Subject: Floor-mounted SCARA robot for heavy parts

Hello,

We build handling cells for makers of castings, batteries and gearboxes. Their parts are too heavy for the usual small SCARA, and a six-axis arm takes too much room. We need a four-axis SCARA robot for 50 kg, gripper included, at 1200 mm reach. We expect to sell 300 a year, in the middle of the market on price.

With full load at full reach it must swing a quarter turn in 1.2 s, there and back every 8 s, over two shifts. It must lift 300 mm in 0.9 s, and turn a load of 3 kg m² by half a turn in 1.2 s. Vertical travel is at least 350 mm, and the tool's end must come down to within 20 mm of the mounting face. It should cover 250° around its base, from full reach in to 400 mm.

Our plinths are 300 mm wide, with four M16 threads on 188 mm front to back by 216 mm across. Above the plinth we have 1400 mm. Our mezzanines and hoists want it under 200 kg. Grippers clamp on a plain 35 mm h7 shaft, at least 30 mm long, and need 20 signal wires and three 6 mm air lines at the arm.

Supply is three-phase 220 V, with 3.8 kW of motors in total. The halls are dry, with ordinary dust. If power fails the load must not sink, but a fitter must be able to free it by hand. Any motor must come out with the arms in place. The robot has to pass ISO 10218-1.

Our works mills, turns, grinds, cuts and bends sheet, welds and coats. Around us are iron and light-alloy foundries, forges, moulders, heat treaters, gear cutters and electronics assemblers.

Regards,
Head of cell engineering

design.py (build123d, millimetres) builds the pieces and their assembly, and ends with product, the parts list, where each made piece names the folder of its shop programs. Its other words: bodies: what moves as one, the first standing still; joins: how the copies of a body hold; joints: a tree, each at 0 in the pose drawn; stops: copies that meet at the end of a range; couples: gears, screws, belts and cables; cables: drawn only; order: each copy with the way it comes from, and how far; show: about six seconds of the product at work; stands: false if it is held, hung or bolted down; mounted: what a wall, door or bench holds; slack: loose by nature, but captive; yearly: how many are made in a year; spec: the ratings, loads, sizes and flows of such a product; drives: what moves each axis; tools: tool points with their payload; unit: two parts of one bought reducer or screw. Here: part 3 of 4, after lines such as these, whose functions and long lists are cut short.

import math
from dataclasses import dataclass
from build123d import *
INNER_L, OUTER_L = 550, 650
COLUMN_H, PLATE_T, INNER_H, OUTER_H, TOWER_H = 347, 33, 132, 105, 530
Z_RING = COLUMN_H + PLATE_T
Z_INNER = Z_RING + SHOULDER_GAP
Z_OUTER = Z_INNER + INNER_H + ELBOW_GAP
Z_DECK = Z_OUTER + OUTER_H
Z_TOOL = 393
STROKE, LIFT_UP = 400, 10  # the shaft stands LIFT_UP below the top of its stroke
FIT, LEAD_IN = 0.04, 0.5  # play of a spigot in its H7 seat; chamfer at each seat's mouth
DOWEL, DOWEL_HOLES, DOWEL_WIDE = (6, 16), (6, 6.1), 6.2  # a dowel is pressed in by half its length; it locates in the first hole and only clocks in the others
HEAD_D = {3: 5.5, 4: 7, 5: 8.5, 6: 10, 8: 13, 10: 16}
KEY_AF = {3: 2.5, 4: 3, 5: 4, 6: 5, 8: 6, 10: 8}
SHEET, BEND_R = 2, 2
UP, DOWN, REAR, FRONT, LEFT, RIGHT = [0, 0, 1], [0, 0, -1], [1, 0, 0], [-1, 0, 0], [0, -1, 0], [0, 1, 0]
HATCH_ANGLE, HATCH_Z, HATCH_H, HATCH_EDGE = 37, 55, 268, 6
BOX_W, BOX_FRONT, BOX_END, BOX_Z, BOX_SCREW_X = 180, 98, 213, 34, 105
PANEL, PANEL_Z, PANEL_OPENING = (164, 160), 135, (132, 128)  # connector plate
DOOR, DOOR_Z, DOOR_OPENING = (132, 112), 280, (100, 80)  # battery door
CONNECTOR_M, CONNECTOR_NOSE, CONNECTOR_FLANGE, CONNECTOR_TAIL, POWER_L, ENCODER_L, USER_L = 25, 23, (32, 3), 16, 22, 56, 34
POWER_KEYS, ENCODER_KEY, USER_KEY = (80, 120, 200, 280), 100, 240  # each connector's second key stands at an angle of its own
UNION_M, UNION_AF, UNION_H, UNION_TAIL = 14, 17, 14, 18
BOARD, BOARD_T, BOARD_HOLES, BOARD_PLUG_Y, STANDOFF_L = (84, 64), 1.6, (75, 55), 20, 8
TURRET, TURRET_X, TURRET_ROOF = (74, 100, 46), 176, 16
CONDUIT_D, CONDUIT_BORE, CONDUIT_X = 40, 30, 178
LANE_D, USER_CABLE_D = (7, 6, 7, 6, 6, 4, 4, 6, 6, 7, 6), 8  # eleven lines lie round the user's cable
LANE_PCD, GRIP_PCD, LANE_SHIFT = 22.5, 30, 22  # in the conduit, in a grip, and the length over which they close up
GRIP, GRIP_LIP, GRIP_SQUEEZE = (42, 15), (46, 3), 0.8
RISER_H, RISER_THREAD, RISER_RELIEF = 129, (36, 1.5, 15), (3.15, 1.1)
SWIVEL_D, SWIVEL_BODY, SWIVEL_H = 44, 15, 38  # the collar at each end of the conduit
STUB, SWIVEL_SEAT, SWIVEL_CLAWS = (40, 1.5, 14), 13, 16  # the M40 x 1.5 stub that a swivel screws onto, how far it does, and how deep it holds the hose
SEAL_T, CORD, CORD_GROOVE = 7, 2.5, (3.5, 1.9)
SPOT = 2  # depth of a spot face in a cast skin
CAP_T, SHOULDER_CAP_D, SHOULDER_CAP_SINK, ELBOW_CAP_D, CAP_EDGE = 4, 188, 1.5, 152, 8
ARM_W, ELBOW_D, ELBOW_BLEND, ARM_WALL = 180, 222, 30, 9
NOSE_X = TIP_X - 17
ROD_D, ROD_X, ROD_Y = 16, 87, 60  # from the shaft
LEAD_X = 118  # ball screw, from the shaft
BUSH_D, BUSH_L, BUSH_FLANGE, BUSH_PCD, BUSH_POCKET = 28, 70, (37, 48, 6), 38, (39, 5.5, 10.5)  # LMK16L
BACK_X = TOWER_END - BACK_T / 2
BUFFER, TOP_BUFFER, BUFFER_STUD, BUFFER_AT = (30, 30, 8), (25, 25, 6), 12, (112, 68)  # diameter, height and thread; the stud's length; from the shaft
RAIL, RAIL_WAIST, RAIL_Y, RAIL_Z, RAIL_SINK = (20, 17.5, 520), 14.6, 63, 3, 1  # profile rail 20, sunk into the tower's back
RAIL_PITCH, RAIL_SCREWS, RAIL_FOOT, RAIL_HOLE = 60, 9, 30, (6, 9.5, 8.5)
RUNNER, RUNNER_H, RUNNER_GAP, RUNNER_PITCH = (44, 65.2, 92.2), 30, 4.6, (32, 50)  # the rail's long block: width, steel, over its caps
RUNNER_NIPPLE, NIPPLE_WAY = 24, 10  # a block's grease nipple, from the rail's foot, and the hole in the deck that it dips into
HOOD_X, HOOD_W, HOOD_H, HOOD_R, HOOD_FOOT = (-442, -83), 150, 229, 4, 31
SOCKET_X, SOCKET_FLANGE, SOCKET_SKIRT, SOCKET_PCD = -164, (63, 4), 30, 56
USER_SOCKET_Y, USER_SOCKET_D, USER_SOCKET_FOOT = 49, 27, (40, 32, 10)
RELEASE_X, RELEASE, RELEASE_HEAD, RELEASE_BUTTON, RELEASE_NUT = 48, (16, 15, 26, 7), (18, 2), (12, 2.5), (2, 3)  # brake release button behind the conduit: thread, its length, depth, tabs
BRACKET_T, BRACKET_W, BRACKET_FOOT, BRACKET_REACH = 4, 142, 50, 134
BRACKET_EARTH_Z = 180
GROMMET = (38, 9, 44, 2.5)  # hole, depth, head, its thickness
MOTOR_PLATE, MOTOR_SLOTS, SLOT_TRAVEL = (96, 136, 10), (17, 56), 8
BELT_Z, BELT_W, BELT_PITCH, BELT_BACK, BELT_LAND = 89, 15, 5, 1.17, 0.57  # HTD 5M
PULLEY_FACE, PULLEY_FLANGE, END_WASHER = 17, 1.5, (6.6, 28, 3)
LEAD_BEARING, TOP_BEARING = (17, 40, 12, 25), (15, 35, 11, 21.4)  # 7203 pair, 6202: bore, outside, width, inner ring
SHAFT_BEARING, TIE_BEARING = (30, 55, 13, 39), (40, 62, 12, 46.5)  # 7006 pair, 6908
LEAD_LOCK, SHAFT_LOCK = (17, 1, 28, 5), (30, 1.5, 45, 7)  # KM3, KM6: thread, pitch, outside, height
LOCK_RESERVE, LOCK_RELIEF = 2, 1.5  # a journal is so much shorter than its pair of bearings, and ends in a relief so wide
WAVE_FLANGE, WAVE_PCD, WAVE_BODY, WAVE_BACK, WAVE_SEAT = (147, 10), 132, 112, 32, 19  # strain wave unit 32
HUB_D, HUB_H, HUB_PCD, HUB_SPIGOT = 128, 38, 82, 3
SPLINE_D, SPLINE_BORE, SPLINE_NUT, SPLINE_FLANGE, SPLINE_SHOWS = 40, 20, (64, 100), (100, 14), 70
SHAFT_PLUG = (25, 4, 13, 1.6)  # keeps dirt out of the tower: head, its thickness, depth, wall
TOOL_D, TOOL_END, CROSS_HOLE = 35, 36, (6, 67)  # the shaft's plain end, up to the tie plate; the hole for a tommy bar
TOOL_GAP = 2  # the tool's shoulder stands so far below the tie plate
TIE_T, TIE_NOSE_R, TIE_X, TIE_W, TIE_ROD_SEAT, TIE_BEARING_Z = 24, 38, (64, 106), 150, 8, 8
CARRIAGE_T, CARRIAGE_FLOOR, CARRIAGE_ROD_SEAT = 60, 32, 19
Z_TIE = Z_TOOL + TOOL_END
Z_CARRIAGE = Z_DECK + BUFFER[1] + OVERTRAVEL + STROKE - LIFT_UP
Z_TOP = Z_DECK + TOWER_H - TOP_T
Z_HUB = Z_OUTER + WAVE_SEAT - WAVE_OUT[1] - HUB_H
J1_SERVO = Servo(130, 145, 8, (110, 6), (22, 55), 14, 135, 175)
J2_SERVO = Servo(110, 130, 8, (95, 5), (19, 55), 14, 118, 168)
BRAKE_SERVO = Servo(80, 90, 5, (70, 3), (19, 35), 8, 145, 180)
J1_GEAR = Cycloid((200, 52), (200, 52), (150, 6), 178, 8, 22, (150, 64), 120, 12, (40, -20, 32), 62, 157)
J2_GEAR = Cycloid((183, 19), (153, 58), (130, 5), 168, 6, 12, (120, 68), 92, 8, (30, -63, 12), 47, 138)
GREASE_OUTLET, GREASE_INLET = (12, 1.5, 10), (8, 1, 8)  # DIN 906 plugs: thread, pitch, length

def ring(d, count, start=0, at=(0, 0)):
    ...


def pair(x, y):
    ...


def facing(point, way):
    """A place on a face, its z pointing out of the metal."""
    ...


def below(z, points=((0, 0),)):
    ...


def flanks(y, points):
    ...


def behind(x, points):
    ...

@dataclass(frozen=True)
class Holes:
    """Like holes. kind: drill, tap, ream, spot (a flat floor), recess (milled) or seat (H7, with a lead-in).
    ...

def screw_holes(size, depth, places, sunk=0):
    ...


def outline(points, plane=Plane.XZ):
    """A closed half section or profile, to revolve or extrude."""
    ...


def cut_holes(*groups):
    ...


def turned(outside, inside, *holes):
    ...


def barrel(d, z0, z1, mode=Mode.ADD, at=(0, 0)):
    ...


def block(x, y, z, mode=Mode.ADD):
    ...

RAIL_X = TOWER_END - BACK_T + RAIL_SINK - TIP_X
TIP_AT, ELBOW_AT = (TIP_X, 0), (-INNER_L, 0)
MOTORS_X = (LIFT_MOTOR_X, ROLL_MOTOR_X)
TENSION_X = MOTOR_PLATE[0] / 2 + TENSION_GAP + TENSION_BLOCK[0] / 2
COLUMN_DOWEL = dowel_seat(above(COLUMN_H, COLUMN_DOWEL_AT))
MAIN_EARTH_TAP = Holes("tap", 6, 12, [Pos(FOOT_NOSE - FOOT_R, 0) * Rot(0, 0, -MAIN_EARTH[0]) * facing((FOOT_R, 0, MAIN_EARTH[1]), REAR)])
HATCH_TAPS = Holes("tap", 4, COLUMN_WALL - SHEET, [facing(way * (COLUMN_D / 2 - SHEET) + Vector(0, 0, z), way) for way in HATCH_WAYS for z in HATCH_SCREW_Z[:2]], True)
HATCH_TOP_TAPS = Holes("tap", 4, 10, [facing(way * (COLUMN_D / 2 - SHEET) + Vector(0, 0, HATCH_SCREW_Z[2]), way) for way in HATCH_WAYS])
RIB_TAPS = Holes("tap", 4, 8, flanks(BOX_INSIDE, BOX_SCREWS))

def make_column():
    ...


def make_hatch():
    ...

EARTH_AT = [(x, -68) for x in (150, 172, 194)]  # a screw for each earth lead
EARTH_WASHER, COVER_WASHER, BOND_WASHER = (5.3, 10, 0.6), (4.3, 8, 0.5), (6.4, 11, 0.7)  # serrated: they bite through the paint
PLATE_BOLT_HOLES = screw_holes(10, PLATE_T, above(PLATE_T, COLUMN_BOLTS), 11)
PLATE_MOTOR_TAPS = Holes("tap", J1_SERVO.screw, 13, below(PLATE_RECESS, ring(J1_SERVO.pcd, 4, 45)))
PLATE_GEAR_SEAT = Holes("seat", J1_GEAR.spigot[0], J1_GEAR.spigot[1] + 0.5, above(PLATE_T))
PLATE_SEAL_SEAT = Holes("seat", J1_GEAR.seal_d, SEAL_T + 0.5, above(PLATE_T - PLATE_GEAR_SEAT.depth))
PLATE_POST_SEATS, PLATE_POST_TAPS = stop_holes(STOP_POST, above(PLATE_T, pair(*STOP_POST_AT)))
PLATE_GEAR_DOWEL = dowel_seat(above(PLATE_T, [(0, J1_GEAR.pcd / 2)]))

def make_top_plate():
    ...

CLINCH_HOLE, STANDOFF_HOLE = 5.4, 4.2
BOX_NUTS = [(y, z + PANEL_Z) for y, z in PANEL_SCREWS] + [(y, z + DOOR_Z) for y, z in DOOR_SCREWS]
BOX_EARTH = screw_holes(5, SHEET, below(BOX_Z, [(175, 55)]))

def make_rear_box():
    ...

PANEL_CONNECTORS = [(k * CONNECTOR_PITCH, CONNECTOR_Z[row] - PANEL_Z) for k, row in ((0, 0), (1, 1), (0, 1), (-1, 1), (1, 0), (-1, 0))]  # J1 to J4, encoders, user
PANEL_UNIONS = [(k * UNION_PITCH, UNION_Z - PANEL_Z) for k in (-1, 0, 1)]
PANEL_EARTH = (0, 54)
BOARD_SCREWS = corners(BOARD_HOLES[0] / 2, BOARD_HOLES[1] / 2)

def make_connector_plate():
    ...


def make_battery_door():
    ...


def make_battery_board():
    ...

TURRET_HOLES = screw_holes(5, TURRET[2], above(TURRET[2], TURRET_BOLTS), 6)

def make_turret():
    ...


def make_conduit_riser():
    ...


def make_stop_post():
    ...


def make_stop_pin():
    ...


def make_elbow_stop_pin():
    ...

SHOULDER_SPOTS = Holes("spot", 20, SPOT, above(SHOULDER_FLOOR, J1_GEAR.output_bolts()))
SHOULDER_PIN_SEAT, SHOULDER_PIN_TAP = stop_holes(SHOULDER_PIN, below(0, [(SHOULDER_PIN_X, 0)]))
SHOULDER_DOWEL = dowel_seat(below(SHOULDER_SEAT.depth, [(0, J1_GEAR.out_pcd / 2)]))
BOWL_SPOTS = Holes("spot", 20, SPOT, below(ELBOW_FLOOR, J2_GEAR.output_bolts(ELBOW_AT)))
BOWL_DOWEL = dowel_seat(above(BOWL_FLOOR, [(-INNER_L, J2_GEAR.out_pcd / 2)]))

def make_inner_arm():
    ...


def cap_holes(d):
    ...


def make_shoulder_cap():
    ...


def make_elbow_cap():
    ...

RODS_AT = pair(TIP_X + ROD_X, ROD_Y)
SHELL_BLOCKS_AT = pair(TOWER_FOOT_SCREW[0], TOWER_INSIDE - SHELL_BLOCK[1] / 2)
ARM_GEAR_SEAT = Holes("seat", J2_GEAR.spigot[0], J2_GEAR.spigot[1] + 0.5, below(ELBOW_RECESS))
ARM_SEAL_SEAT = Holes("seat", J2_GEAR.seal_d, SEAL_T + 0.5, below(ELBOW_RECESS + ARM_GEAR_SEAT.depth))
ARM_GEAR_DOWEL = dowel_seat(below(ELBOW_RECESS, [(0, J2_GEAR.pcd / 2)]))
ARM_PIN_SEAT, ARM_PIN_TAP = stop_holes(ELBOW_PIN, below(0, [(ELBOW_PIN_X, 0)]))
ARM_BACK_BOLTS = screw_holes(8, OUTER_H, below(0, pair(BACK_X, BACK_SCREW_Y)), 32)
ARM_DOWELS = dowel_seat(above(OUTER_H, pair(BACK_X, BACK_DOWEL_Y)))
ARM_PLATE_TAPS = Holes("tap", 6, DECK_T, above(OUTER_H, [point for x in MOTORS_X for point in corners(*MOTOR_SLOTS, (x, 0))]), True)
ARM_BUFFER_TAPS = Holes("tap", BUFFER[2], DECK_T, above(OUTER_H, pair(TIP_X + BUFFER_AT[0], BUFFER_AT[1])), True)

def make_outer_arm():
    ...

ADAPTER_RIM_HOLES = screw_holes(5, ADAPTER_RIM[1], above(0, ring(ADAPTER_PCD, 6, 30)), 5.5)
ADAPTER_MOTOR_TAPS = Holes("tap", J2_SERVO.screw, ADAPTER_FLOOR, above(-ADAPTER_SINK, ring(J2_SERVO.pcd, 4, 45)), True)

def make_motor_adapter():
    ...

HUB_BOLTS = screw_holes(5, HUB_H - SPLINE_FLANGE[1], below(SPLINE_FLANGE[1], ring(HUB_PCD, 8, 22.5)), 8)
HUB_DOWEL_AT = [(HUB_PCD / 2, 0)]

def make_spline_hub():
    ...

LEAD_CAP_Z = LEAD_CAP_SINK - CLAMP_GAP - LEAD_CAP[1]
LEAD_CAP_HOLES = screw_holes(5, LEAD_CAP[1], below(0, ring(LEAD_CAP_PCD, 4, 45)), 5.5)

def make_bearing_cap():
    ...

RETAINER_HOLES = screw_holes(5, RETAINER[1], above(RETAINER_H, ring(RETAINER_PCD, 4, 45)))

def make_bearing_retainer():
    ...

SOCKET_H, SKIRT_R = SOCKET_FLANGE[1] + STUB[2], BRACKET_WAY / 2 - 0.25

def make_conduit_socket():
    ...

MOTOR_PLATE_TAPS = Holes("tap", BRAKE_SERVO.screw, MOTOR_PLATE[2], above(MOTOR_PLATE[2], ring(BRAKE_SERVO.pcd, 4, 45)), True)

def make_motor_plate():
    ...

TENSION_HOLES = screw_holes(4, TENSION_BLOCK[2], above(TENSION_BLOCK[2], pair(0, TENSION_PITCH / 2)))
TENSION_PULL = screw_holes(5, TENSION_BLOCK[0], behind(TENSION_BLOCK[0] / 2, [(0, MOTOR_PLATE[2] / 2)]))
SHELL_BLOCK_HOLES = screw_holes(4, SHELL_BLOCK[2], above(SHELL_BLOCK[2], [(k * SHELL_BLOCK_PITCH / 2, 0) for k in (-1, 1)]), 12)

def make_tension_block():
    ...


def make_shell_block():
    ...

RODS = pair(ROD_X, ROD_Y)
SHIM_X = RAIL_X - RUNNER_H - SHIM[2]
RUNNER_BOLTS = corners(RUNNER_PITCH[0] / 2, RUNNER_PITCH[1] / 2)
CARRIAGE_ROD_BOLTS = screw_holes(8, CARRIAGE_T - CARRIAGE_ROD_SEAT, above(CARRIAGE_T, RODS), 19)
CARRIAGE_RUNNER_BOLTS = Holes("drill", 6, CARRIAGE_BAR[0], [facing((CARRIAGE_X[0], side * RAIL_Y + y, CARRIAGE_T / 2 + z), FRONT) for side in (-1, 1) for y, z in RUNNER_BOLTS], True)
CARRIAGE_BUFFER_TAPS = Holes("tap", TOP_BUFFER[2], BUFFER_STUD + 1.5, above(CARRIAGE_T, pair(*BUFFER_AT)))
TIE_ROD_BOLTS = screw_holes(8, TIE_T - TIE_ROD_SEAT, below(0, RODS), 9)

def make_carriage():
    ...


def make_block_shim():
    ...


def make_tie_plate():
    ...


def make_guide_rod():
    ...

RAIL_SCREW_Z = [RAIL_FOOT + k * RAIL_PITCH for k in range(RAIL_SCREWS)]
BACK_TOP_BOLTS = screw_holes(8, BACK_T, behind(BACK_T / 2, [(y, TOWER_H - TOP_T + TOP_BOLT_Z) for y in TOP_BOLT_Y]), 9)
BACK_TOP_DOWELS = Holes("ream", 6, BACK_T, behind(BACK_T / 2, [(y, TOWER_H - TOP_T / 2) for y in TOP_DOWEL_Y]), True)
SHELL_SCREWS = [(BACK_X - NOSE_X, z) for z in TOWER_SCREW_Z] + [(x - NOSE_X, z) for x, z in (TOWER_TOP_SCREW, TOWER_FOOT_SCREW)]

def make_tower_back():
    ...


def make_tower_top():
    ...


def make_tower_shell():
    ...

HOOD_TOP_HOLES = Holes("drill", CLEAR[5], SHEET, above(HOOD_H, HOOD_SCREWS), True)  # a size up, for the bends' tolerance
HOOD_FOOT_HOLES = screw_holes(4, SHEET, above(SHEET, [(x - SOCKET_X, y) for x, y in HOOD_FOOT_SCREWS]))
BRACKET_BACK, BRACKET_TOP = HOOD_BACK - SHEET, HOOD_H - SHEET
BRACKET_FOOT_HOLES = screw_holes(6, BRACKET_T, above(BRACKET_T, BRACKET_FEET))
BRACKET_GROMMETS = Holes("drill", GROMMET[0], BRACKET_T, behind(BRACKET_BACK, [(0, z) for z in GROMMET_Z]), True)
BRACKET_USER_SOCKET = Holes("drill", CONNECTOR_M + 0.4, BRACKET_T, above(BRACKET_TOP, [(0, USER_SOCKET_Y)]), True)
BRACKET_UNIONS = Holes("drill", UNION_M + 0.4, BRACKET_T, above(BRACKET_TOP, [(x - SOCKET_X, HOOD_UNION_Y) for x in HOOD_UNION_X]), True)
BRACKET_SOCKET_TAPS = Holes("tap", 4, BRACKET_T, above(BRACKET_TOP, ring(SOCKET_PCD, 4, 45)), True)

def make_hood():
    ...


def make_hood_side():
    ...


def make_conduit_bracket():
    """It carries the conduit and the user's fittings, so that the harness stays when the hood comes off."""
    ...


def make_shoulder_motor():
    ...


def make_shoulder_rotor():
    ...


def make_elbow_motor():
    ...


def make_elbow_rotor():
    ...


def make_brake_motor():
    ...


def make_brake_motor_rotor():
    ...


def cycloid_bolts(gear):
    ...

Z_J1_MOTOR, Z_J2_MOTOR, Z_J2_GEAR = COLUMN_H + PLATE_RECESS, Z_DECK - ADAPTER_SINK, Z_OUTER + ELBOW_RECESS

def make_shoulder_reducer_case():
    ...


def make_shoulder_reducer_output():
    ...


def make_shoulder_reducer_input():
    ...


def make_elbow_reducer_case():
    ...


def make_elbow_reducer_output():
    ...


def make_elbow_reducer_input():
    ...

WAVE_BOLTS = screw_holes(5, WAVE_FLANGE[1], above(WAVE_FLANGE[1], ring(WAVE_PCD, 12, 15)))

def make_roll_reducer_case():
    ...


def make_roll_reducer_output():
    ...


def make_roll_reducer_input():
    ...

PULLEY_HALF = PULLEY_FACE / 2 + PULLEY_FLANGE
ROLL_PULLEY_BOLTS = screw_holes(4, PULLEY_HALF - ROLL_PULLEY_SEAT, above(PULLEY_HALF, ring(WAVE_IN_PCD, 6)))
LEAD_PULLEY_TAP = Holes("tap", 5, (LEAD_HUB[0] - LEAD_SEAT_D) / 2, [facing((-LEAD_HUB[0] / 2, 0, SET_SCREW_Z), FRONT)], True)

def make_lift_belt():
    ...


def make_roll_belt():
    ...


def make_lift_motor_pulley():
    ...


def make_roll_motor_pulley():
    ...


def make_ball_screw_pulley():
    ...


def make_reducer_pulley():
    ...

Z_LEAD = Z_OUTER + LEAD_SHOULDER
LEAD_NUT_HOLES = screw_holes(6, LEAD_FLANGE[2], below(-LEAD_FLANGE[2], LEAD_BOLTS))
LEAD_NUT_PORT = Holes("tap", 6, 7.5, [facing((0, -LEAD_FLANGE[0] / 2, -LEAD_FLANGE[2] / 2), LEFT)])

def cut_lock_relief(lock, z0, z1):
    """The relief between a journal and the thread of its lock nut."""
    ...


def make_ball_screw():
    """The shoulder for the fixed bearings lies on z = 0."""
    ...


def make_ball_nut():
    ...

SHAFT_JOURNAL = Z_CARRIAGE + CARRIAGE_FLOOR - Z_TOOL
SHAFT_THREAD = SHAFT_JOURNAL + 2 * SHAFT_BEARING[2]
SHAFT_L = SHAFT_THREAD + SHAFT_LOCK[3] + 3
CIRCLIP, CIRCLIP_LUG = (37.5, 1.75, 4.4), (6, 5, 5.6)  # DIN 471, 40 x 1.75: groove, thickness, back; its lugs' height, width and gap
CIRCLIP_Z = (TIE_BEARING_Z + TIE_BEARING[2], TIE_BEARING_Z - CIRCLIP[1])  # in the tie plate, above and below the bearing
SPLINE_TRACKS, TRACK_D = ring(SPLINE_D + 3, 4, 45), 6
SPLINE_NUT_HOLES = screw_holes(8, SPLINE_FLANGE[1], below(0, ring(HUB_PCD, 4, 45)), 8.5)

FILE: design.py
def make_spline_shaft():
    """The tool's end lies on z = 0."""
    with BuildPart() as shaft:
        barrel(TOOL_D, 0, TOOL_END)
        chamfer(shaft.edges().sort_by(Axis.Z)[0], 1)
        r, shoulder = SPLINE_D / 2, TOOL_END - TOOL_GAP
        revolve(outline([(0, shoulder), (r - LEAD_IN, shoulder), (r, shoulder + LEAD_IN), (r, SHAFT_JOURNAL - 4), (0, SHAFT_JOURNAL - 4)]), Axis.Z)
        groove = bush_ring(CIRCLIP[0], SPLINE_D + 1, CIRCLIP[1] + 0.1)
        add([Pos(0, 0, TOOL_END + z) * groove for z in (CIRCLIP_Z[0], CIRCLIP_Z[1] - 0.1)], mode=Mode.SUBTRACT)
        barrel(SHAFT_BEARING[0] + 6, SHAFT_JOURNAL - 4, SHAFT_JOURNAL)
        barrel(SHAFT_BEARING[0], SHAFT_JOURNAL, SHAFT_L)
        cut_lock_relief(SHAFT_LOCK, SHAFT_THREAD - LOCK_RESERVE, SHAFT_THREAD - LOCK_RESERVE + LOCK_RELIEF)
        barrel(SPLINE_BORE, 0, SHAFT_L, Mode.SUBTRACT)
        for at in SPLINE_TRACKS:
            barrel(TRACK_D, Z_HUB - SPLINE_SHOWS - Z_TOOL - LIFT_UP - 6, SHAFT_JOURNAL, Mode.SUBTRACT, at)
        with Locations((0, 0, CROSS_HOLE[1])):
            Cylinder(CROSS_HOLE[0] / 2, 2 * SPLINE_D, rotation=(90, 0, 0), mode=Mode.SUBTRACT)
        block((TOOL_D / 2 - 1, SPLINE_D), (-10, 10), (8, 28), Mode.SUBTRACT)  # flat for the tool's clamp
    return shaft.part


def make_spline_nut():
    with BuildPart() as nut:
        barrel(SPLINE_NUT[0] - FIT, -SPLINE_SHOWS, SPLINE_NUT[1] - SPLINE_SHOWS)
        barrel(SPLINE_FLANGE[0], 0, SPLINE_FLANGE[1])
        barrel(SPLINE_D + FIT, -SPLINE_SHOWS, SPLINE_NUT[1], Mode.SUBTRACT)
        for at in SPLINE_TRACKS:  # the rows of balls
            barrel(TRACK_D - FIT, 10 - SPLINE_SHOWS, SPLINE_NUT[1] - SPLINE_SHOWS - 10, at=at)
        cut_holes(SPLINE_NUT_HOLES)
    return nut.part


BUSH_HOLES = screw_holes(4, BUSH_FLANGE[2], below(-BUSH_FLANGE[2], ring(BUSH_PCD, 4, 45)))


def make_linear_bush():
    with BuildPart() as bush:
        with BuildSketch():
            Circle(BUSH_FLANGE[1] / 2)
            Rectangle(BUSH_FLANGE[0], BUSH_FLANGE[0], mode=Mode.INTERSECT)
        extrude(amount=-BUSH_FLANGE[2])
        barrel(BUSH_D - 0.02, 0, BUSH_L - BUSH_FLANGE[2])
        barrel(ROD_D + 0.01, -BUSH_FLANGE[2], BUSH_L, Mode.SUBTRACT)
        cut_holes(BUSH_HOLES)
    return bush.part


RAIL_HOLES = Holes("drill", RAIL_HOLE[0], RAIL[1], [facing((-RAIL[1], 0, z), FRONT) for z in RAIL_SCREW_Z], True, RAIL_HOLE[1:])
RUNNER_TAPS = Holes("tap", 5, 6, [facing((-RUNNER_H, y, z), FRONT) for y, z in RUNNER_BOLTS])
RUNNER_PORT = Holes("tap", 6, 7.5, below(-RUNNER[2] / 2, [(-RUNNER_NIPPLE, 0)]))


def rail_section(play=0):
    """Its foot lies on x = 0, its head toward -x; the balls run in its waist."""
    w, waist, h = RAIL[0] / 2 + play, RAIL_WAIST / 2 + play, RAIL[1]
    flank = [(0, w), (-8, w), (-10, waist), (-12, waist), (-14, w), (1 - h - play, w), (-h - play, w - 1)]
    return outline(flank + [(x, -y) for x, y in flank[::-1]], Plane.XY)


def make_lift_rail():
    with BuildPart() as rail:
        extrude(rail_section(), amount=RAIL[2], dir=UP)
        cut_holes(RAIL_HOLES)
    return rail.part


def make_rail_block():
    half, steel, caps = (size / 2 for size in RUNNER)
    with BuildPart() as runner:
        block((-RUNNER_H, -RUNNER_GAP), (-half, half), (-steel, steel))
        block((1 - RUNNER_H, -RUNNER_GAP), (0.5 - half, half - 0.5), (-caps, caps))
        extrude(rail_section(FIT / 2), amount=caps, both=True, mode=Mode.SUBTRACT)
        cut_holes(RUNNER_TAPS, RUNNER_PORT)
    return runner.part


RACEWAY, BALL_PLAY = (4, 1), 0.03  # the balls are drawn as a rib in a groove


def bush_ring(bore, outside, height):
    return turned([(outside / 2, 0), (outside / 2, height)], [(bore / 2, height), (bore / 2, 0)])


def inner_ring(bearing):
    bore, _, width, shoulder = bearing
    r, low, high = shoulder / 2, width / 2 - RACEWAY[0] / 2, width / 2 + RACEWAY[0] / 2
    return turned([(r, 0), (r, low), (r - RACEWAY[1], low), (r - RACEWAY[1], high), (r, high), (r, width)], [(bore / 2, width), (bore / 2, 0)])


def outer_ring(bearing):
    """With the balls and their cage, which stand back from the faces."""
    bore, outside, width, shoulder = bearing
    race, cage = outside / 2 - (shoulder - bore) / 2, shoulder / 2 + BALL_PLAY
    low, high = width / 2 - RACEWAY[0] / 2 + BALL_PLAY, width / 2 + RACEWAY[0] / 2 - BALL_PLAY
    return turned([(outside / 2 - 0.3, 0), (outside / 2, 0.3), (outside / 2, width - 0.3), (outside / 2 - 0.3, width)],
                  [(race, width), (race, width - 1), (cage, width - 1), (cage, high), (cage - RACEWAY[1], high), (cage - RACEWAY[1], low), (cage, low), (cage, 1), (race, 1), (race, 0)])


def lock_nut(size):
    d, _, outside, height = size
    with BuildPart() as nut:
        revolve(outline([(d / 2, 0), (outside / 2 - 2.5, 0), (outside / 2, 1.5), (outside / 2, height), (d / 2, height)]), Axis.Z)
        with PolarLocations(outside / 2, 4):
            Box(4, 4, 3 * height, mode=Mode.SUBTRACT)
    return nut.part


def make_circlip():
    (groove, thick, back), (lug, wide, gap) = CIRCLIP, CIRCLIP_LUG
    r = groove / 2
    with BuildPart() as clip:
        with BuildSketch():
            with Locations((-0.2 * back, 0)):
                Circle(r + 0.8 * back)
            Rectangle(r + lug, gap + 2 * wide, align=(Align.MIN, Align.CENTER))
            Circle(r + lug, mode=Mode.INTERSECT)
            Circle(r, mode=Mode.SUBTRACT)
            Rectangle(groove, gap, align=(Align.MIN, Align.CENTER), mode=Mode.SUBTRACT)
            with Locations(*pair(r + lug / 2, (gap + wide) / 2)):
                Circle(1.25, mode=Mode.SUBTRACT)
        extrude(amount=thick)
    return clip.part


def shaft_seal(gear):
    shaft, outside = gear.sleeve[0] / 2, gear.seal_d / 2
    return turned([(outside, 0), (outside, SEAL_T), (outside - 2, SEAL_T), (outside - 2, 2), (shaft + 3, 2), (shaft + 3, SEAL_T - 1)],
                  [(shaft + 1, SEAL_T - 1), (shaft, SEAL_T - 2), (shaft, SEAL_T - 2.5), (shaft + 1, 0)])


def o_ring(gear):
    with BuildPart() as seal:
        Torus((gear.cord_d + CORD) / 2, CORD / 2)
    return seal.part


def make_shaft_plug():
    (head, thick, deep, wall), r = SHAFT_PLUG, SPLINE_BORE / 2 + 0.03  # its ribs are drawn as they sit in the bore
    return turned([(r - 1, -deep), (r, 2 - deep), (r, 0), (head / 2, 0), (head / 2, thick - 1), (head / 2 - 1, thick)], [(0, thick), (0, 0), (r - 1 - wall, 0), (r - 1 - wall, -deep)])


def stud_buffer(d, height, stud):
    with BuildPart() as buffer:
        barrel(d, 0, height)
        fillet(buffer.edges().sort_by(Axis.Z)[-1], 3)
        barrel(stud, -BUFFER_STUD, 0)
    return buffer.part


# ================================================================ bought: fasteners and fittings
def screw(standard, d, length):
    r, tip = d / 2, min(0.6, 0.12 * d)
    shank = [(0, -length), (r - tip, -length), (r, tip - length)]
    with BuildPart() as piece:
        if standard == "ISO4762":
            head, key, top = HEAD_D[d] / 2, KEY_AF[d], d
            revolve(outline(shank + [(r, 0), (head, 0), (head, 0.9 * d), (head - 0.1 * d, d), (0, d)]), Axis.Z)
        elif standard == "ISO7380":
            key, top = KEY_AF[d] - 0.5, 0.55 * d
            with BuildSketch(Plane.XZ):
                with BuildLine():
                    Polyline((0.4 * d, top), (0, top), *shank, (r, 0), (0.95 * d, 0), (0.95 * d, 0.08 * d))
                    RadiusArc((0.95 * d, 0.08 * d), (0.4 * d, top), -1.2 * d)
                make_face()
            revolve(axis=Axis.Z)
        elif standard == "ISO10642":
            key, top = KEY_AF[d] - 0.5, 0
            revolve(outline(shank + [(r, -0.62 * d), (1.12 * d, 0), (0, 0)]), Axis.Z)
        else:  # ISO4026
            key, top = d / 2, 0
            revolve(outline(shank + [(r, 0), (0, 0)]), Axis.Z)
        with BuildSketch(Plane.XY.offset(top)):
            RegularPolygon(key / 2, 6, major_radius=False)
        extrude(amount=-(0.55 if standard == "ISO4762" else 0.4) * d, mode=Mode.SUBTRACT)
    return piece.part


def dowel(d, length):
    return turned([(d / 2 - 0.3, 0), (d / 2, 1), (d / 2, length - 1), (d / 2 - 0.3, length)], [(0, length), (0, 0)])


def make_clinch_nut():
    return turned([(CLINCH_HOLE / 2, -0.9), (CLINCH_HOLE / 2, 0), (3.95, 0), (3.95, 2)], [(2, 2), (2, -0.9)])


def panel_nut(d, across, height):
    with BuildPart() as nut:
        with BuildSketch():
            RegularPolygon(across / 2, 6, major_radius=False)
            Circle(d / 2, mode=Mode.SUBTRACT)
        extrude(amount=height)
    return nut.part


def connector(outside, length, key):
    """A round connector of the given half section; the panel's face lies on z = 0. Only a plug with its second key at the same angle goes in."""
    mouth = CONNECTOR_NOSE / 2 - 1.5
    with BuildPart() as shell:
        revolve(outline([(0, -CONNECTOR_TAIL), *outside, (mouth, length), (mouth, length - 8), (0, length - 8)]), Axis.Z)
        with Locations(Pos(0, 0, length - 8), Pos(0, 0, length - 8) * Rot(0, 0, key)):
            with Locations((mouth, 0)):
                Box(2.4, 2.4, 7, align=(Align.CENTER, Align.CENTER, Align.MIN))
        for at in ring(13, 8):
            barrel(1.5, length - 8, length - 2, at=at)
    return shell.part


def panel_connector(length, key):
    """It goes into the plate from behind with its wires on, and takes its nut outside."""
    m, nose, flange, back = CONNECTOR_M / 2, CONNECTOR_NOSE / 2, CONNECTOR_FLANGE[0] / 2, -SHEET - CONNECTOR_FLANGE[1]
    return connector([(m, -CONNECTOR_TAIL), (m, back), (flange, back), (flange, -SHEET), (m, -SHEET), (m, 8), (nose, 9), (nose, length - 0.5), (nose - 0.5, length)], length, key)

def make_tool_connector():
    """Its shell stays on the bracket; the wired insert clips in from below."""
    m, r = CONNECTOR_M / 2, USER_SOCKET_D / 2
    with BuildPart() as shell:
        add(connector([(m, -CONNECTOR_TAIL), (m, 0), (r, 0), (r, USER_L - 1), (r - 1, USER_L)], USER_L, USER_KEY))
        with BuildSketch():
            RectangleRounded(*USER_SOCKET_FOOT[:2], 3)
        extrude(amount=USER_SOCKET_FOOT[2])
    return shell.part


def make_brake_release_switch():
    (d, threaded, deep, tab), (head, high), (button, travel) = RELEASE, RELEASE_HEAD, RELEASE_BUTTON
    floor = high - 2 * travel - 0.1
    with BuildPart() as switch:
        revolve(outline([(0, -deep), (d / 2 - 1, -deep), (d / 2 - 1, -threaded), (d / 2, -threaded), (d / 2, 0), (head / 2, 0), (head / 2, high - 0.8), (head / 2 - 0.8, high),
                         (button / 2 + 0.1, high), (button / 2 + 0.1, floor), (0, floor)]), Axis.Z)
        with Locations(*[(x, 0, -deep - tab / 2) for x in (-4, 0, 4)]):
            Box(0.5, 2.8, tab)
    return switch.part


def make_brake_release_button():
    with BuildPart() as button:
        barrel(RELEASE_BUTTON[0], RELEASE_HEAD[1] - RELEASE_BUTTON[1], RELEASE_HEAD[1] + 0.3)
    return button.part


def make_brake_release_nut():
    with BuildPart() as nut:
        with BuildSketch(Plane.XY.offset(-RELEASE_NUT[0])):
            RegularPolygon(RELEASE_HEAD[0] / 2, 6, major_radius=False)
            Circle(RELEASE[0] / 2 + FIT, mode=Mode.SUBTRACT)
        extrude(amount=-RELEASE_NUT[1])
    return nut.part


def make_grease_nipple():
    with BuildPart() as nipple:
        revolve(outline([(0, -5.5), (2.4, -5.5), (3, -4.9), (3, 3), (2.45, 4.4), (2.45, 5.8), (3.25, 6.8), (3.25, 7.9), (1.6, 10.5), (0, 10.5)]), Axis.Z)
        with BuildSketch():
            RegularPolygon(3.5, 6, major_radius=False, rotation=30)
        extrude(amount=3)
        barrel(2.5, -5.5, 3, Mode.SUBTRACT)
    return nipple.part


# A swivel's bearing is drawn as a rib in a groove, and the claws that lock into the hose's corrugations are left out
def swivel_neck(play=0):
    """The outside of the neck on which the cuff turns, rising."""
    r = CONDUIT_BORE / 2 + 2.5 + play
    return [(r, SWIVEL_BODY + play), (r, SWIVEL_BODY + 2.5 - play), (r + 1.5, SWIVEL_BODY + 2.5 - play), (r + 1.5, SWIVEL_BODY + 5 + play)]


def make_swivel_body():
    """Two flats take the spanner."""
    r, bore = SWIVEL_D / 2, CONDUIT_BORE / 2
    with BuildPart() as body:
        add(turned([(r - 0.5, 0), (r, 0.5), (r, SWIVEL_BODY), *swivel_neck()], [(bore, SWIVEL_BODY + 5), (bore, SWIVEL_SEAT), (STUB[0] / 2, SWIVEL_SEAT), (STUB[0] / 2, 0)]))
        with Locations((0, -r, 0), (0, r, 0)):
            Box(SWIVEL_D, 1, SWIVEL_SEAT - 2, align=(Align.CENTER, Align.CENTER, Align.MIN), mode=Mode.SUBTRACT)
    return body.part


def make_swivel_cuff():
    r, bore, hose, floor, neck = SWIVEL_D / 2, CONDUIT_BORE / 2, CONDUIT_D / 2, SWIVEL_H - SWIVEL_CLAWS, swivel_neck(0.05)
    return turned([(r, neck[0][1]), (r, SWIVEL_H - 1), (r - 1, SWIVEL_H)], [(hose, SWIVEL_H), (hose, floor), (bore, floor), (bore, neck[-1][1]), *neck[::-1]])


def make_air_union():
    with BuildPart() as union:
        with BuildSketch():
            RegularPolygon(UNION_AF / 2, 6, major_radius=False)
        extrude(amount=UNION_H - 4)
        barrel(UNION_M, -UNION_TAIL, UNION_H)
        barrel(6, -UNION_TAIL, UNION_H, Mode.SUBTRACT)
    return union.part


def make_grommet():
    """Slit, so that it closes round the cable once the plug has passed the hole."""
    (hole, deep, head, lip), bore = GROMMET, LANE_D[0] / 2
    r = (hole + GRIP_SQUEEZE) / 2
    return turned([(r - 1, -deep), (r, 2 - deep), (r, 0), (head / 2, 0), (head / 2, lip)], [(bore, lip), (bore, -deep)])


def lanes(pcd):
    """The lines' places on a circle, each with room to suit its size; and last the user's cable, in the middle."""
    return [ring(pcd, 1, 360 * (sum(LANE_D[:k]) + (d - LANE_D[0]) / 2) / sum(LANE_D))[0] for k, d in enumerate(LANE_D)] + [(0, 0)]


def make_cable_grip():
    """A slit rubber insert that holds every line at an end of the conduit. Its lip takes the lines' pull."""
    with BuildPart() as grip:
        barrel(GRIP[0] + GRIP_SQUEEZE, 0, GRIP[1])
        chamfer(grip.edges().sort_by(Axis.Z)[-1], GRIP_SQUEEZE)
        barrel(GRIP_LIP[0], 0, GRIP_LIP[1])
        for d, lane in zip((*LANE_D, USER_CABLE_D), lanes(GRIP_PCD)):
            barrel(d, 0, GRIP[1], Mode.SUBTRACT, lane)
    return grip.part


def make_earth_terminal():
    with BuildPart() as terminal:
        barrel(9.5, 0, 1)
        block((0, 10), (-2.5, 2.5), (0, 1))
        add(Solid.make_cylinder(2.5, 9, Plane((9, 0, 2.5), z_dir=(1, 0, 0))))
        barrel(5.3, 0, 1, Mode.SUBTRACT)
    return terminal.part


# ================================================================ where things stand
FLIP = Rot(180, 0, 0)
AT_PLATE, AT_RING, AT_INNER = Pos(0, 0, COLUMN_H), Pos(0, 0, Z_RING), Pos(0, 0, Z_INNER)
AT_TURRET = Pos(TURRET_X, 0, Z_RING)
AT_PANEL, AT_DOOR = (Plane.YZ.offset(BOX_END).location * Pos(0, z) for z in (PANEL_Z, DOOR_Z))
AT_BOARD = AT_DOOR * Pos(0, 0, SHEET - STANDOFF_L) * FLIP
AT_EARTHS = [AT_PLATE * Pos(*at, -EARTH_WASHER[2]) * Rot(0, 0, 90) * FLIP for at in EARTH_AT]
AT_OUTER, AT_DECK = Pos(-INNER_L, 0, Z_OUTER), Pos(-INNER_L, 0, Z_DECK)
AT_J1_MOTOR = Pos(0, 0, Z_J1_MOTOR)
AT_J2_MOTOR, AT_J2_GEAR = Pos(-INNER_L, 0, Z_J2_MOTOR) * Rot(0, 0, 180) * FLIP, Pos(-INNER_L, 0, Z_J2_GEAR) * Rot(0, 0, 180) * FLIP
SHAFT_X = -INNER_L - OUTER_L
SCREW_X = SHAFT_X + LEAD_X
Z_BELT = Z_OUTER + BELT_Z
AT_WAVE, AT_HUB = Pos(SHAFT_X, 0, Z_OUTER + WAVE_SEAT) * FLIP, Pos(SHAFT_X, 0, Z_HUB)
AT_CARRIAGE, AT_TIE, AT_TOP = (Pos(SHAFT_X, 0, z) for z in (Z_CARRIAGE, Z_TIE, Z_TOP))
AT_LEAD, AT_LEAD_NUT, AT_LEAD_CAP = (Pos(SCREW_X, 0, z) for z in (Z_LEAD, Z_CARRIAGE, Z_OUTER + LEAD_CAP_Z))
AT_RETAINER = AT_CARRIAGE * Pos(0, 0, CARRIAGE_FLOOR + 2 * SHAFT_BEARING[2])
AT_BACK, AT_SHELL, AT_HOOD = (AT_DECK * Pos(x, 0) for x in (BACK_X, NOSE_X, SOCKET_X))
AT_MOTOR_PLATES = [AT_DECK * Pos(x, 0) for x in MOTORS_X]
AT_ROTORS = [plate * Pos(0, 0, MOTOR_PLATE[2]) * FLIP for plate in AT_MOTOR_PLATES]
AT_MOTORS = [rotor * Rot(0, 0, -90) for rotor in AT_ROTORS]
AT_MOTOR_PULLEYS = [Pos(x - INNER_L, 0, Z_BELT) for x in MOTORS_X]
AT_LEAD_PULLEY, AT_ROLL_PULLEY = Pos(SCREW_X, 0, Z_BELT), Pos(SHAFT_X, 0, Z_BELT)
AT_TENSION = [plate * Pos(TENSION_X, MOTOR_SLOTS[1]) for plate in AT_MOTOR_PLATES]
AT_BUSHES = [AT_OUTER * Pos(*at, BUSH_POCKET[2]) for at in RODS_AT]
AT_SHELL_BLOCKS = [AT_DECK * Pos(*at) * Rot(0, 0, 180 if at[1] < 0 else 0) for at in SHELL_BLOCKS_AT]
AT_POSTS = [AT_PLATE * place for place in PLATE_POST_SEATS.places]
AT_CAPS = [AT_INNER * Pos(0, 0, INNER_H - SHOULDER_CAP_SINK), AT_INNER * Pos(*ELBOW_AT, CAP_T) * FLIP]
AT_CONNECTORS = [AT_PANEL * Pos(*at, SHEET) for at in PANEL_CONNECTORS] + [AT_HOOD * BRACKET_USER_SOCKET.places[0]]
AT_UNIONS = [AT_PANEL * Pos(*at, SHEET) for at in PANEL_UNIONS] + [AT_HOOD * place for place in BRACKET_UNIONS.places]
AT_RISER, AT_SOCKET = Pos(CONDUIT_X, 0, Z_RING + TURRET[2]), AT_HOOD * Pos(0, 0, BRACKET_TOP)
AT_SWIVELS = [AT_RISER * Pos(0, 0, RISER_H - SWIVEL_SEAT), AT_SOCKET * Pos(0, 0, SOCKET_H - SWIVEL_SEAT)]
AT_GRIPS = [Pos(CONDUIT_X, 0, Z_RING - GRIP_LIP[1]), AT_SOCKET * Pos(0, 0, -SOCKET_SKIRT - GRIP_LIP[1]) * Rot(0, 0, 180)]
AT_RELEASE = AT_SOCKET * Pos(RELEASE_X, 0)
AT_STUDS = [AT_PANEL * Pos(*PANEL_EARTH, SHEET), Pos(BOX_EARTH.places[0].position) * Rot(0, 0, -90) * FLIP, AT_HOOD * Plane((BRACKET_BACK, 0, BRACKET_EARTH_Z), LEFT, REAR).location]
AT_TERMINALS = AT_EARTHS + [stud * Pos(0, 0, -wall - EARTH_WASHER[2]) * FLIP for stud, wall in zip(AT_STUDS, (SHEET, SHEET, BRACKET_T))]
AT_END_WASHERS = [pulley * Pos(0, 0, -PULLEY_HALF) * FLIP for pulley in AT_MOTOR_PULLEYS]
AT_RAILS = [Pos(SHAFT_X + RAIL_X, side * RAIL_Y, Z_DECK + RAIL_Z) for side in (-1, 1)]
AT_RUNNERS = [AT_CARRIAGE * Pos(RAIL_X, side * RAIL_Y, CARRIAGE_T / 2) for side in (-1, 1)]
AT_SHIMS = [AT_CARRIAGE * Plane((SHIM_X, side * RAIL_Y, CARRIAGE_T / 2), RIGHT, REAR).location for side in (-1, 1)]
AT_GEARS = ((AT_RING, J1_GEAR), (AT_J2_GEAR, J2_GEAR))
AT_LEAD_BEARINGS = [AT_LEAD * Pos(0, 0, -k * LEAD_BEARING[2]) for k in (1, 2)]
AT_SHAFT_BEARINGS = [AT_CARRIAGE * Pos(0, 0, CARRIAGE_FLOOR + k * SHAFT_BEARING[2]) for k in (0, 1)]
AT_TOP_BEARING, AT_TIE_BEARING = Pos(SCREW_X, 0, Z_TOP + 1), AT_TIE * Pos(0, 0, TIE_BEARING_Z)
WASHER = (6.4, 12, 1.6)


def on(frames, holes, lift=0):
    """The screws' places in these holes of one or several copies."""
    return [frame * seat for frame in (frames if isinstance(frames, list) else [frames]) for seat in holes.seats(lift)]


def nut_place(fitting):
    """Behind the connector plate, or under the conduit bracket."""
    return fitting * Pos(0, 0, -BRACKET_T if fitting.position.Z > Z_DECK else -SHEET) * FLIP


def bonded(seats):
    """The first screw of a cover bears on a serrated washer, which earths the cover."""
    return [seats[0] * Pos(0, 0, COVER_WASHER[2]), *seats[1:]]


HATCH_SEATS = sorted(HATCH_TAPS.seats(SHEET) + HATCH_TOP_TAPS.seats(SHEET), key=lambda place: place.position.Y > 0)
PANEL_SEATS, DOOR_SEATS, HOOD_SEATS = behind(BOX_END + SHEET, BOX_NUTS[:4]), behind(BOX_END + SHEET, BOX_NUTS[4:]), on(AT_HOOD, HOOD_TOP_HOLES)
AT_DOWELS = [on(frame, seat, -seat.depth)[0] for frame, seat in ((Location(), COLUMN_DOWEL), (AT_PLATE, PLATE_GEAR_DOWEL), (AT_INNER, SHOULDER_DOWEL), (AT_INNER, BOWL_DOWEL), (AT_OUTER, ARM_GEAR_DOWEL))]
AT_DOWELS += [AT_HUB * Pos(*HUB_DOWEL_AT[0], HUB_H - DOWEL[1] / 2)]

# name: standard, thread, length, places. The cap screws are class 12.9; they and the set screw go in with thread lock, but not those that earth.
SCREWS = {
    "Top plate screw": ("ISO4762", 10, 40, on(AT_PLATE, PLATE_BOLT_HOLES)),
    "Shoulder case screw": ("ISO4762", 8, 40, on(AT_RING, cycloid_bolts(J1_GEAR))),
    "Shoulder motor screw": ("ISO4762", 8, 25, on(AT_PLATE, PLATE_MOTOR_TAPS, J1_SERVO.flange)),
    "Shoulder draw screw": ("ISO4762", 6, 35, [AT_RING * Pos(0, 0, J1_GEAR.pinion)]),
    "Turret screw": ("ISO4762", 5, 50, on(AT_TURRET, TURRET_HOLES)),
    "Earth screw": ("ISO4762", 5, 10, [place * Pos(0, 0, 1) for place in AT_EARTHS]),
    "Main earth screw": ("ISO4762", 6, 12, MAIN_EARTH_TAP.seats(BOND_WASHER[2] + WASHER[2])),
    "Earth stud": ("ISO7380", 5, 12, AT_STUDS),
    "Hatch screw": ("ISO7380", 4, 10, bonded(HATCH_SEATS)),
    "Box screw": ("ISO7380", 4, 8, RIB_TAPS.seats(SHEET)),
    "Panel screw": ("ISO7380", 4, 8, PANEL_SEATS + bonded(DOOR_SEATS)),
    "Board screw": ("ISO4762", 3, 6, [AT_BOARD * Pos(*at, BOARD_T) for at in BOARD_SCREWS]),
    "Shoulder output screw": ("ISO4762", 10, 45, on(AT_INNER, SHOULDER_SPOTS, -SPOT)),
    "Elbow output screw": ("ISO4762", 10, 40, on(AT_INNER, BOWL_SPOTS, -SPOT)),
    "Cap screw": ("ISO10642", 4, 10, on(AT_CAPS[0], cap_holes(SHOULDER_CAP_D)) + on(AT_CAPS[1], cap_holes(ELBOW_CAP_D))),
    "Elbow case screw": ("ISO4762", 6, 25, on(AT_J2_GEAR, cycloid_bolts(J2_GEAR))),
    "Elbow motor screw": ("ISO4762", 8, 25, on(AT_DECK, ADAPTER_MOTOR_TAPS, J2_SERVO.flange)),
    "Elbow draw screw": ("ISO4762", 6, 90, [AT_J2_GEAR * Pos(0, 0, J2_GEAR.pinion)]),
    "Adapter screw": ("ISO4762", 5, 16, on(AT_DECK, ADAPTER_RIM_HOLES)),
    "Roll reducer screw": ("ISO4762", 5, 20, on(AT_WAVE, WAVE_BOLTS)),
    "Reducer pulley screw": ("ISO4762", 4, 50, on(AT_ROLL_PULLEY, ROLL_PULLEY_BOLTS)),
    "Hub screw": ("ISO4762", 5, 25, on(AT_HUB, HUB_BOLTS)),
    "Spline nut screw, thread lock": ("ISO4762", 8, 20, on(AT_HUB, SPLINE_NUT_HOLES)),
    "Bush screw": ("ISO4762", 4, 16, on(AT_BUSHES, BUSH_HOLES)),
    "Bearing cap screw": ("ISO4762", 5, 16, on(AT_LEAD_CAP, LEAD_CAP_HOLES)),
    "Brake motor screw": ("ISO4762", 5, 16, on(AT_MOTOR_PLATES, MOTOR_PLATE_TAPS, BRAKE_SERVO.flange)),
    "Motor plate screw": ("ISO4762", 6, 25, on(AT_OUTER, ARM_PLATE_TAPS, MOTOR_PLATE[2] + WASHER[2])),
    "Tension block screw": ("ISO4762", 4, 20, on(AT_TENSION, TENSION_HOLES)),
    "Tension screw": ("ISO4762", 5, 25, on(AT_TENSION, TENSION_PULL)),
    "Pulley end screw": ("ISO4762", 6, 16, [place * Pos(0, 0, END_WASHER[2]) for place in AT_END_WASHERS]),
    "Pulley set screw": ("ISO4026", 5, 8, on(AT_LEAD_PULLEY, LEAD_PULLEY_TAP)),
    "Rail screw": ("ISO4762", 5, 16, on(AT_RAILS, RAIL_HOLES)),
    "Rail block screw": ("ISO4762", 5, 60, on(AT_CARRIAGE, CARRIAGE_RUNNER_BOLTS)),
    "Ball nut screw": ("ISO4762", 6, 25, on(AT_LEAD_NUT, LEAD_NUT_HOLES)),
    "Retainer screw": ("ISO4762", 5, 16, on(AT_RETAINER, RETAINER_HOLES)),
    "Rod top screw": ("ISO4762", 8, 40, on(AT_CARRIAGE, CARRIAGE_ROD_BOLTS)),
    "Rod bottom screw": ("ISO4762", 8, 25, on(AT_TIE, TIE_ROD_BOLTS)),
    "Tower foot screw": ("ISO4762", 8, 90, on(AT_OUTER, ARM_BACK_BOLTS)),
    "Tower top screw": ("ISO4762", 8, 25, on(AT_BACK, BACK_TOP_BOLTS)),
    "Shell block screw": ("ISO4762", 4, 20, on(AT_SHELL_BLOCKS, SHELL_BLOCK_HOLES)),
    "Shell screw": ("ISO7380", 4, 8, [AT_SHELL * place for place in flanks(ARM_W / 2, SHELL_SCREWS)]),
    "Bracket screw": ("ISO4762", 6, 16, on(AT_HOOD, BRACKET_FOOT_HOLES, BOND_WASHER[2])),
    "Hood foot screw": ("ISO4762", 4, 8, on(AT_HOOD, HOOD_FOOT_HOLES)),
    "Hood screw": ("ISO7380", 4, 8, bonded(HOOD_SEATS)),
    "Socket screw": ("ISO4762", 4, 8, on(AT_HOOD, BRACKET_SOCKET_TAPS, SOCKET_FLANGE[1])),
}


def screws(name):
    standard, d, length, places = SCREWS[name]
    piece = screw(standard, d, length)
    return [place * piece for place in places]


if __name__ == "__main__":
    stop_post, clinch_nut, air_union, grommet = make_stop_post(), make_clinch_nut(), make_air_union(), make_grommet()
    brake_motor, brake_rotor, motor_plate, tension_block = make_brake_motor(), make_brake_motor_rotor(), make_motor_plate(), make_tension_block()
    linear_bush, guide_rod, block_shim, shell_block, hood_side = make_linear_bush(), make_guide_rod(), make_block_shim(), make_shell_block(), make_hood_side()
    buffer, top_buffer, grease_nipple = stud_buffer(*BUFFER), stud_buffer(*TOP_BUFFER), make_grease_nipple()
    earth_terminal, earth_washer, cable_grip = make_earth_terminal(), bush_ring(*EARTH_WASHER), make_cable_grip()
    cover_washer, bond_washer, end_washer, circlip = bush_ring(*COVER_WASHER), bush_ring(*BOND_WASHER), bush_ring(*END_WASHER), make_circlip()
    swivel_body, swivel_cuff, lift_rail, rail_block = make_swivel_body(), make_swivel_cuff(), make_lift_rail(), make_rail_block()
    outlet_plug, inlet_plug = (screw("ISO4026", d, length) for d, _, length in (GREASE_OUTLET, GREASE_INLET))
    connector_nut, union_nut, earth_nut = panel_nut(CONNECTOR_M, 30, 5), panel_nut(UNION_M, UNION_AF, 4), panel_nut(5, 8, 4.7)
    standoff, washer, short_dowel, top_dowel = bush_ring(3, STANDOFF_HOLE, STANDOFF_L), bush_ring(*WASHER), dowel(*DOWEL), dowel(DOWEL[0], 24)
    lead_inner, lead_outer, shaft_inner, shaft_outer = inner_ring(LEAD_BEARING), outer_ring(LEAD_BEARING), inner_ring(SHAFT_BEARING), outer_ring(SHAFT_BEARING)
    assembly = Compound(children=[
        Location() * make_column(),  # Column-1
        Pos(0, 0, HATCH_Z) * make_hatch(),  # Hatch-1
        AT_PLATE * make_top_plate(),  # Top plate-1
        Location() * make_rear_box(),  # Rear box-1
        AT_PANEL * make_connector_plate(),  # Connector plate-1
        AT_DOOR * make_battery_door(),  # Battery door-1
        AT_BOARD * make_battery_board(),  # Battery board-1
        AT_TURRET * make_turret(),  # Turret-1
        AT_RISER * make_conduit_riser(),  # Conduit riser-1
        *[place * swivel_body for place in AT_SWIVELS],  # Swivel body
        *[place * swivel_cuff for place in AT_SWIVELS],  # Swivel cuff
        *[place * stop_post for place in AT_POSTS],  # Stop post
        *[place * FLIP * clinch_nut for place in behind(BOX_END - SHEET, BOX_NUTS)],  # Clinch nut
        *[AT_DOOR * Pos(*at, SHEET) * FLIP * standoff for at in BOARD_SCREWS],  # Standoff
        AT_CONNECTORS[0] * panel_connector(POWER_L, POWER_KEYS[0]),  # Shoulder power connector-1
        AT_CONNECTORS[1] * panel_connector(POWER_L, POWER_KEYS[1]),  # Elbow power connector-1
        AT_CONNECTORS[2] * panel_connector(POWER_L, POWER_KEYS[2]),  # Lift power connector-1
        AT_CONNECTORS[3] * panel_connector(POWER_L, POWER_KEYS[3]),  # Roll power connector-1
        AT_CONNECTORS[4] * panel_connector(ENCODER_L, ENCODER_KEY),  # Encoder connector-1
        AT_CONNECTORS[5] * panel_connector(USER_L, USER_KEY),  # User connector-1
        AT_CONNECTORS[6] * make_tool_connector(),  # Tool connector-1
        *[place * connector_nut for place in AT_CONNECTORS[:6] + [nut_place(AT_CONNECTORS[6])]],  # Connector nut
        *[place * air_union for place in AT_UNIONS],  # Air union
        *[nut_place(place) * union_nut for place in AT_UNIONS],  # Union nut
        *[place * earth_terminal for place in AT_TERMINALS],  # Earth terminal
        *[place * FLIP * earth_washer for place in AT_TERMINALS],  # Serrated washer
        *[place * Pos(0, 0, 1) * earth_nut for place in AT_TERMINALS[3:]],  # Earth nut
        *[seats[0] * cover_washer for seats in (HATCH_SEATS, DOOR_SEATS, HOOD_SEATS)],  # Cover washer
        *[place * bond_washer for place in MAIN_EARTH_TAP.places + on(AT_HOOD, BRACKET_FOOT_HOLES)],  # Bonding washer
        *[place * short_dowel for place in AT_DOWELS],  # Clocking dowel
        *[frame * Pos(0, 0, gear.output[1]) * outlet_plug for frame, gear in AT_GEARS],  # Grease outlet plug
        *[frame * Pos(gear.inlet, 0, gear.output[1]) * inlet_plug for frame, gear in AT_GEARS],  # Grease inlet plug
        *[place * cable_grip for place in AT_GRIPS],  # Cable grip
        AT_J1_MOTOR * make_shoulder_motor(),  # Shoulder motor-1
        AT_J1_MOTOR * make_shoulder_rotor(),  # Shoulder rotor-1
        AT_RING * make_shoulder_reducer_case(),  # Shoulder reducer case-1
        AT_RING * make_shoulder_reducer_output(),  # Shoulder reducer output-1
        AT_RING * make_shoulder_reducer_input(),  # Shoulder reducer input-1
        AT_RING * Pos(0, 0, -PLATE_GEAR_SEAT.depth - PLATE_SEAL_SEAT.depth) * shaft_seal(J1_GEAR),  # Shoulder shaft seal-1
        AT_RING * Pos(0, 0, -CORD_GROOVE[1] / 2) * o_ring(J1_GEAR),  # Shoulder O-ring-1
        AT_INNER * make_inner_arm(),  # Inner arm-1
        AT_CAPS[0] * make_shoulder_cap(),  # Shoulder cap-1
        AT_CAPS[1] * make_elbow_cap(),  # Elbow cap-1
        on(AT_INNER, SHOULDER_PIN_SEAT)[0] * make_stop_pin(),  # Stop pin-1
        AT_OUTER * make_outer_arm(),  # Outer arm-1
        on(AT_OUTER, ARM_PIN_SEAT)[0] * make_elbow_stop_pin(),  # Elbow stop pin-1
        AT_J2_GEAR * make_elbow_reducer_case(),  # Elbow reducer case-1
        AT_J2_GEAR * make_elbow_reducer_output(),  # Elbow reducer output-1
        AT_J2_GEAR * make_elbow_reducer_input(),  # Elbow reducer input-1
        AT_J2_GEAR * Pos(0, 0, -ARM_GEAR_SEAT.depth - ARM_SEAL_SEAT.depth) * shaft_seal(J2_GEAR),  # Elbow shaft seal-1
        AT_J2_GEAR * Pos(0, 0, -CORD_GROOVE[1] / 2) * o_ring(J2_GEAR),  # Elbow O-ring-1
        AT_DECK * make_motor_adapter(),  # Motor adapter-1
        AT_J2_MOTOR * make_elbow_motor(),  # Elbow motor-1
        AT_J2_MOTOR * make_elbow_rotor(),  # Elbow rotor-1
        *[place * motor_plate for place in AT_MOTOR_PLATES],  # Motor plate
        *[place * brake_motor for place in AT_MOTORS],  # Brake motor
        *[place * brake_rotor for place in AT_ROTORS],  # Brake motor rotor
        *[place * tension_block for place in AT_TENSION],  # Tension block
        *[place * washer for place in on(AT_OUTER, ARM_PLATE_TAPS, MOTOR_PLATE[2]) + MAIN_EARTH_TAP.seats(BOND_WASHER[2])],  # Washer
        AT_MOTOR_PULLEYS[0] * make_lift_motor_pulley(),  # Lift motor pulley-1
        AT_MOTOR_PULLEYS[1] * make_roll_motor_pulley(),  # Roll motor pulley-1
        *[place * end_washer for place in AT_END_WASHERS],  # End washer
        AT_LEAD_PULLEY * make_ball_screw_pulley(),  # Ball screw pulley-1
        AT_ROLL_PULLEY * make_reducer_pulley(),  # Reducer pulley-1
        AT_LEAD_PULLEY * make_lift_belt(),  # Lift belt-1
        AT_ROLL_PULLEY * make_roll_belt(),  # Roll belt-1
        AT_LEAD * make_ball_screw(),  # Ball screw-1
        AT_LEAD_NUT * make_ball_nut(),  # Ball nut-1
        *[place * grease_nipple for place in on(AT_LEAD_NUT, LEAD_NUT_PORT) + on(AT_RUNNERS, RUNNER_PORT)],  # Grease nipple
        *[place * lead_inner for place in AT_LEAD_BEARINGS],  # Fixed bearing inner ring
        *[place * lead_outer for place in AT_LEAD_BEARINGS],  # Fixed bearing outer ring
        AT_LEAD_BEARINGS[1] * FLIP * lock_nut(LEAD_LOCK),  # Ball screw lock nut-1
        AT_LEAD_CAP * make_bearing_cap(),  # Bearing cap-1
        AT_TOP_BEARING * inner_ring(TOP_BEARING),  # Top bearing inner ring-1
        AT_TOP_BEARING * outer_ring(TOP_BEARING),  # Top bearing outer ring-1
        AT_WAVE * make_roll_reducer_case(),  # Roll reducer case-1
        AT_WAVE * make_roll_reducer_output(),  # Roll reducer output-1
        AT_WAVE * make_roll_reducer_input(),  # Roll reducer input-1
        AT_HUB * make_spline_hub(),  # Spline hub-1
        AT_HUB * make_spline_nut(),  # Spline nut-1

        Pos(SHAFT_X, 0, Z_TOOL) * make_spline_shaft(),  # Spline shaft-1
        Pos(SHAFT_X, 0, Z_TOOL + SHAFT_L) * make_shaft_plug(),  # Shaft plug-1
        AT_CARRIAGE * make_carriage(),  # Carriage-1
        *[place * shaft_inner for place in AT_SHAFT_BEARINGS],  # Shaft bearing inner ring
        *[place * shaft_outer for place in AT_SHAFT_BEARINGS],  # Shaft bearing outer ring
        AT_RETAINER * lock_nut(SHAFT_LOCK),  # Shaft lock nut-1
        AT_RETAINER * make_bearing_retainer(),  # Bearing retainer-1
        *[place * linear_bush for place in AT_BUSHES],  # Linear bush
        *[AT_TIE * Pos(*at, TIE_T - TIE_ROD_SEAT) * guide_rod for at in RODS],  # Guide rod
        AT_TIE * make_tie_plate(),  # Tie plate-1
        AT_TIE_BEARING * inner_ring(TIE_BEARING),  # Tie bearing inner ring-1
        AT_TIE_BEARING * outer_ring(TIE_BEARING),  # Tie bearing outer ring-1
        *[AT_TIE * Pos(0, 0, z) * circlip for z in CIRCLIP_Z],  # Circlip
        *[place * buffer for place in on(AT_OUTER, ARM_BUFFER_TAPS)],  # Buffer
        *[place * top_buffer for place in on(AT_CARRIAGE, CARRIAGE_BUFFER_TAPS)],  # Top buffer
        AT_BACK * make_tower_back(),  # Tower back-1
        *[place * lift_rail for place in AT_RAILS],  # Lift rail
        *[place * rail_block for place in AT_RUNNERS],  # Rail block
        *[place * block_shim for place in AT_SHIMS],  # Block shim
        AT_TOP * make_tower_top(),  # Tower top-1
        *[place * short_dowel for place in on(AT_OUTER, ARM_DOWELS, -ARM_DOWELS.depth)],  # Foot dowel
        *[place * top_dowel for place in on(AT_BACK, BACK_TOP_DOWELS, -24)],  # Top dowel
        *[place * shell_block for place in AT_SHELL_BLOCKS],  # Shell block
        AT_SHELL * make_tower_shell(),  # Tower shell-1
        AT_HOOD * make_conduit_bracket(),  # Conduit bracket-1
        AT_HOOD * make_hood(),  # Hood-1
        *[AT_DECK * Pos(sum(HOOD_X) / 2, y) * Rot(90, 0, 0) * hood_side for y in (SHEET - HOOD_W / 2, HOOD_W / 2)],  # Hood side
        AT_SOCKET * make_conduit_socket(),  # Conduit socket-1
        AT_RELEASE * make_brake_release_switch(),  # Brake release switch-1
        AT_RELEASE * make_brake_release_button(),  # Brake release button-1
        AT_RELEASE * Pos(0, 0, RELEASE_NUT[0] - BRACKET_T) * make_brake_release_nut(),  # Brake release nut-1
        *[place * grommet for place in on(AT_HOOD, BRACKET_GROMMETS)],  # Grommet
        *screws("Top plate screw"),  # Top plate screw
        *screws("Shoulder case screw"),  # Shoulder case screw
        *screws("Shoulder motor screw"),  # Shoulder motor screw
        *screws("Shoulder draw screw"),  # Shoulder draw screw
        *screws("Turret screw"),  # Turret screw
        *screws("Earth screw"),  # Earth screw
        *screws("Main earth screw"),  # Main earth screw
        *screws("Earth stud"),  # Earth stud
        *screws("Hatch screw"),  # Hatch screw
        *screws("Box screw"),  # Box screw
        *screws("Panel screw"),  # Panel screw
        *screws("Board screw"),  # Board screw
        *screws("Shoulder output screw"),  # Shoulder output screw
        *screws("Elbow output screw"),  # Elbow output screw
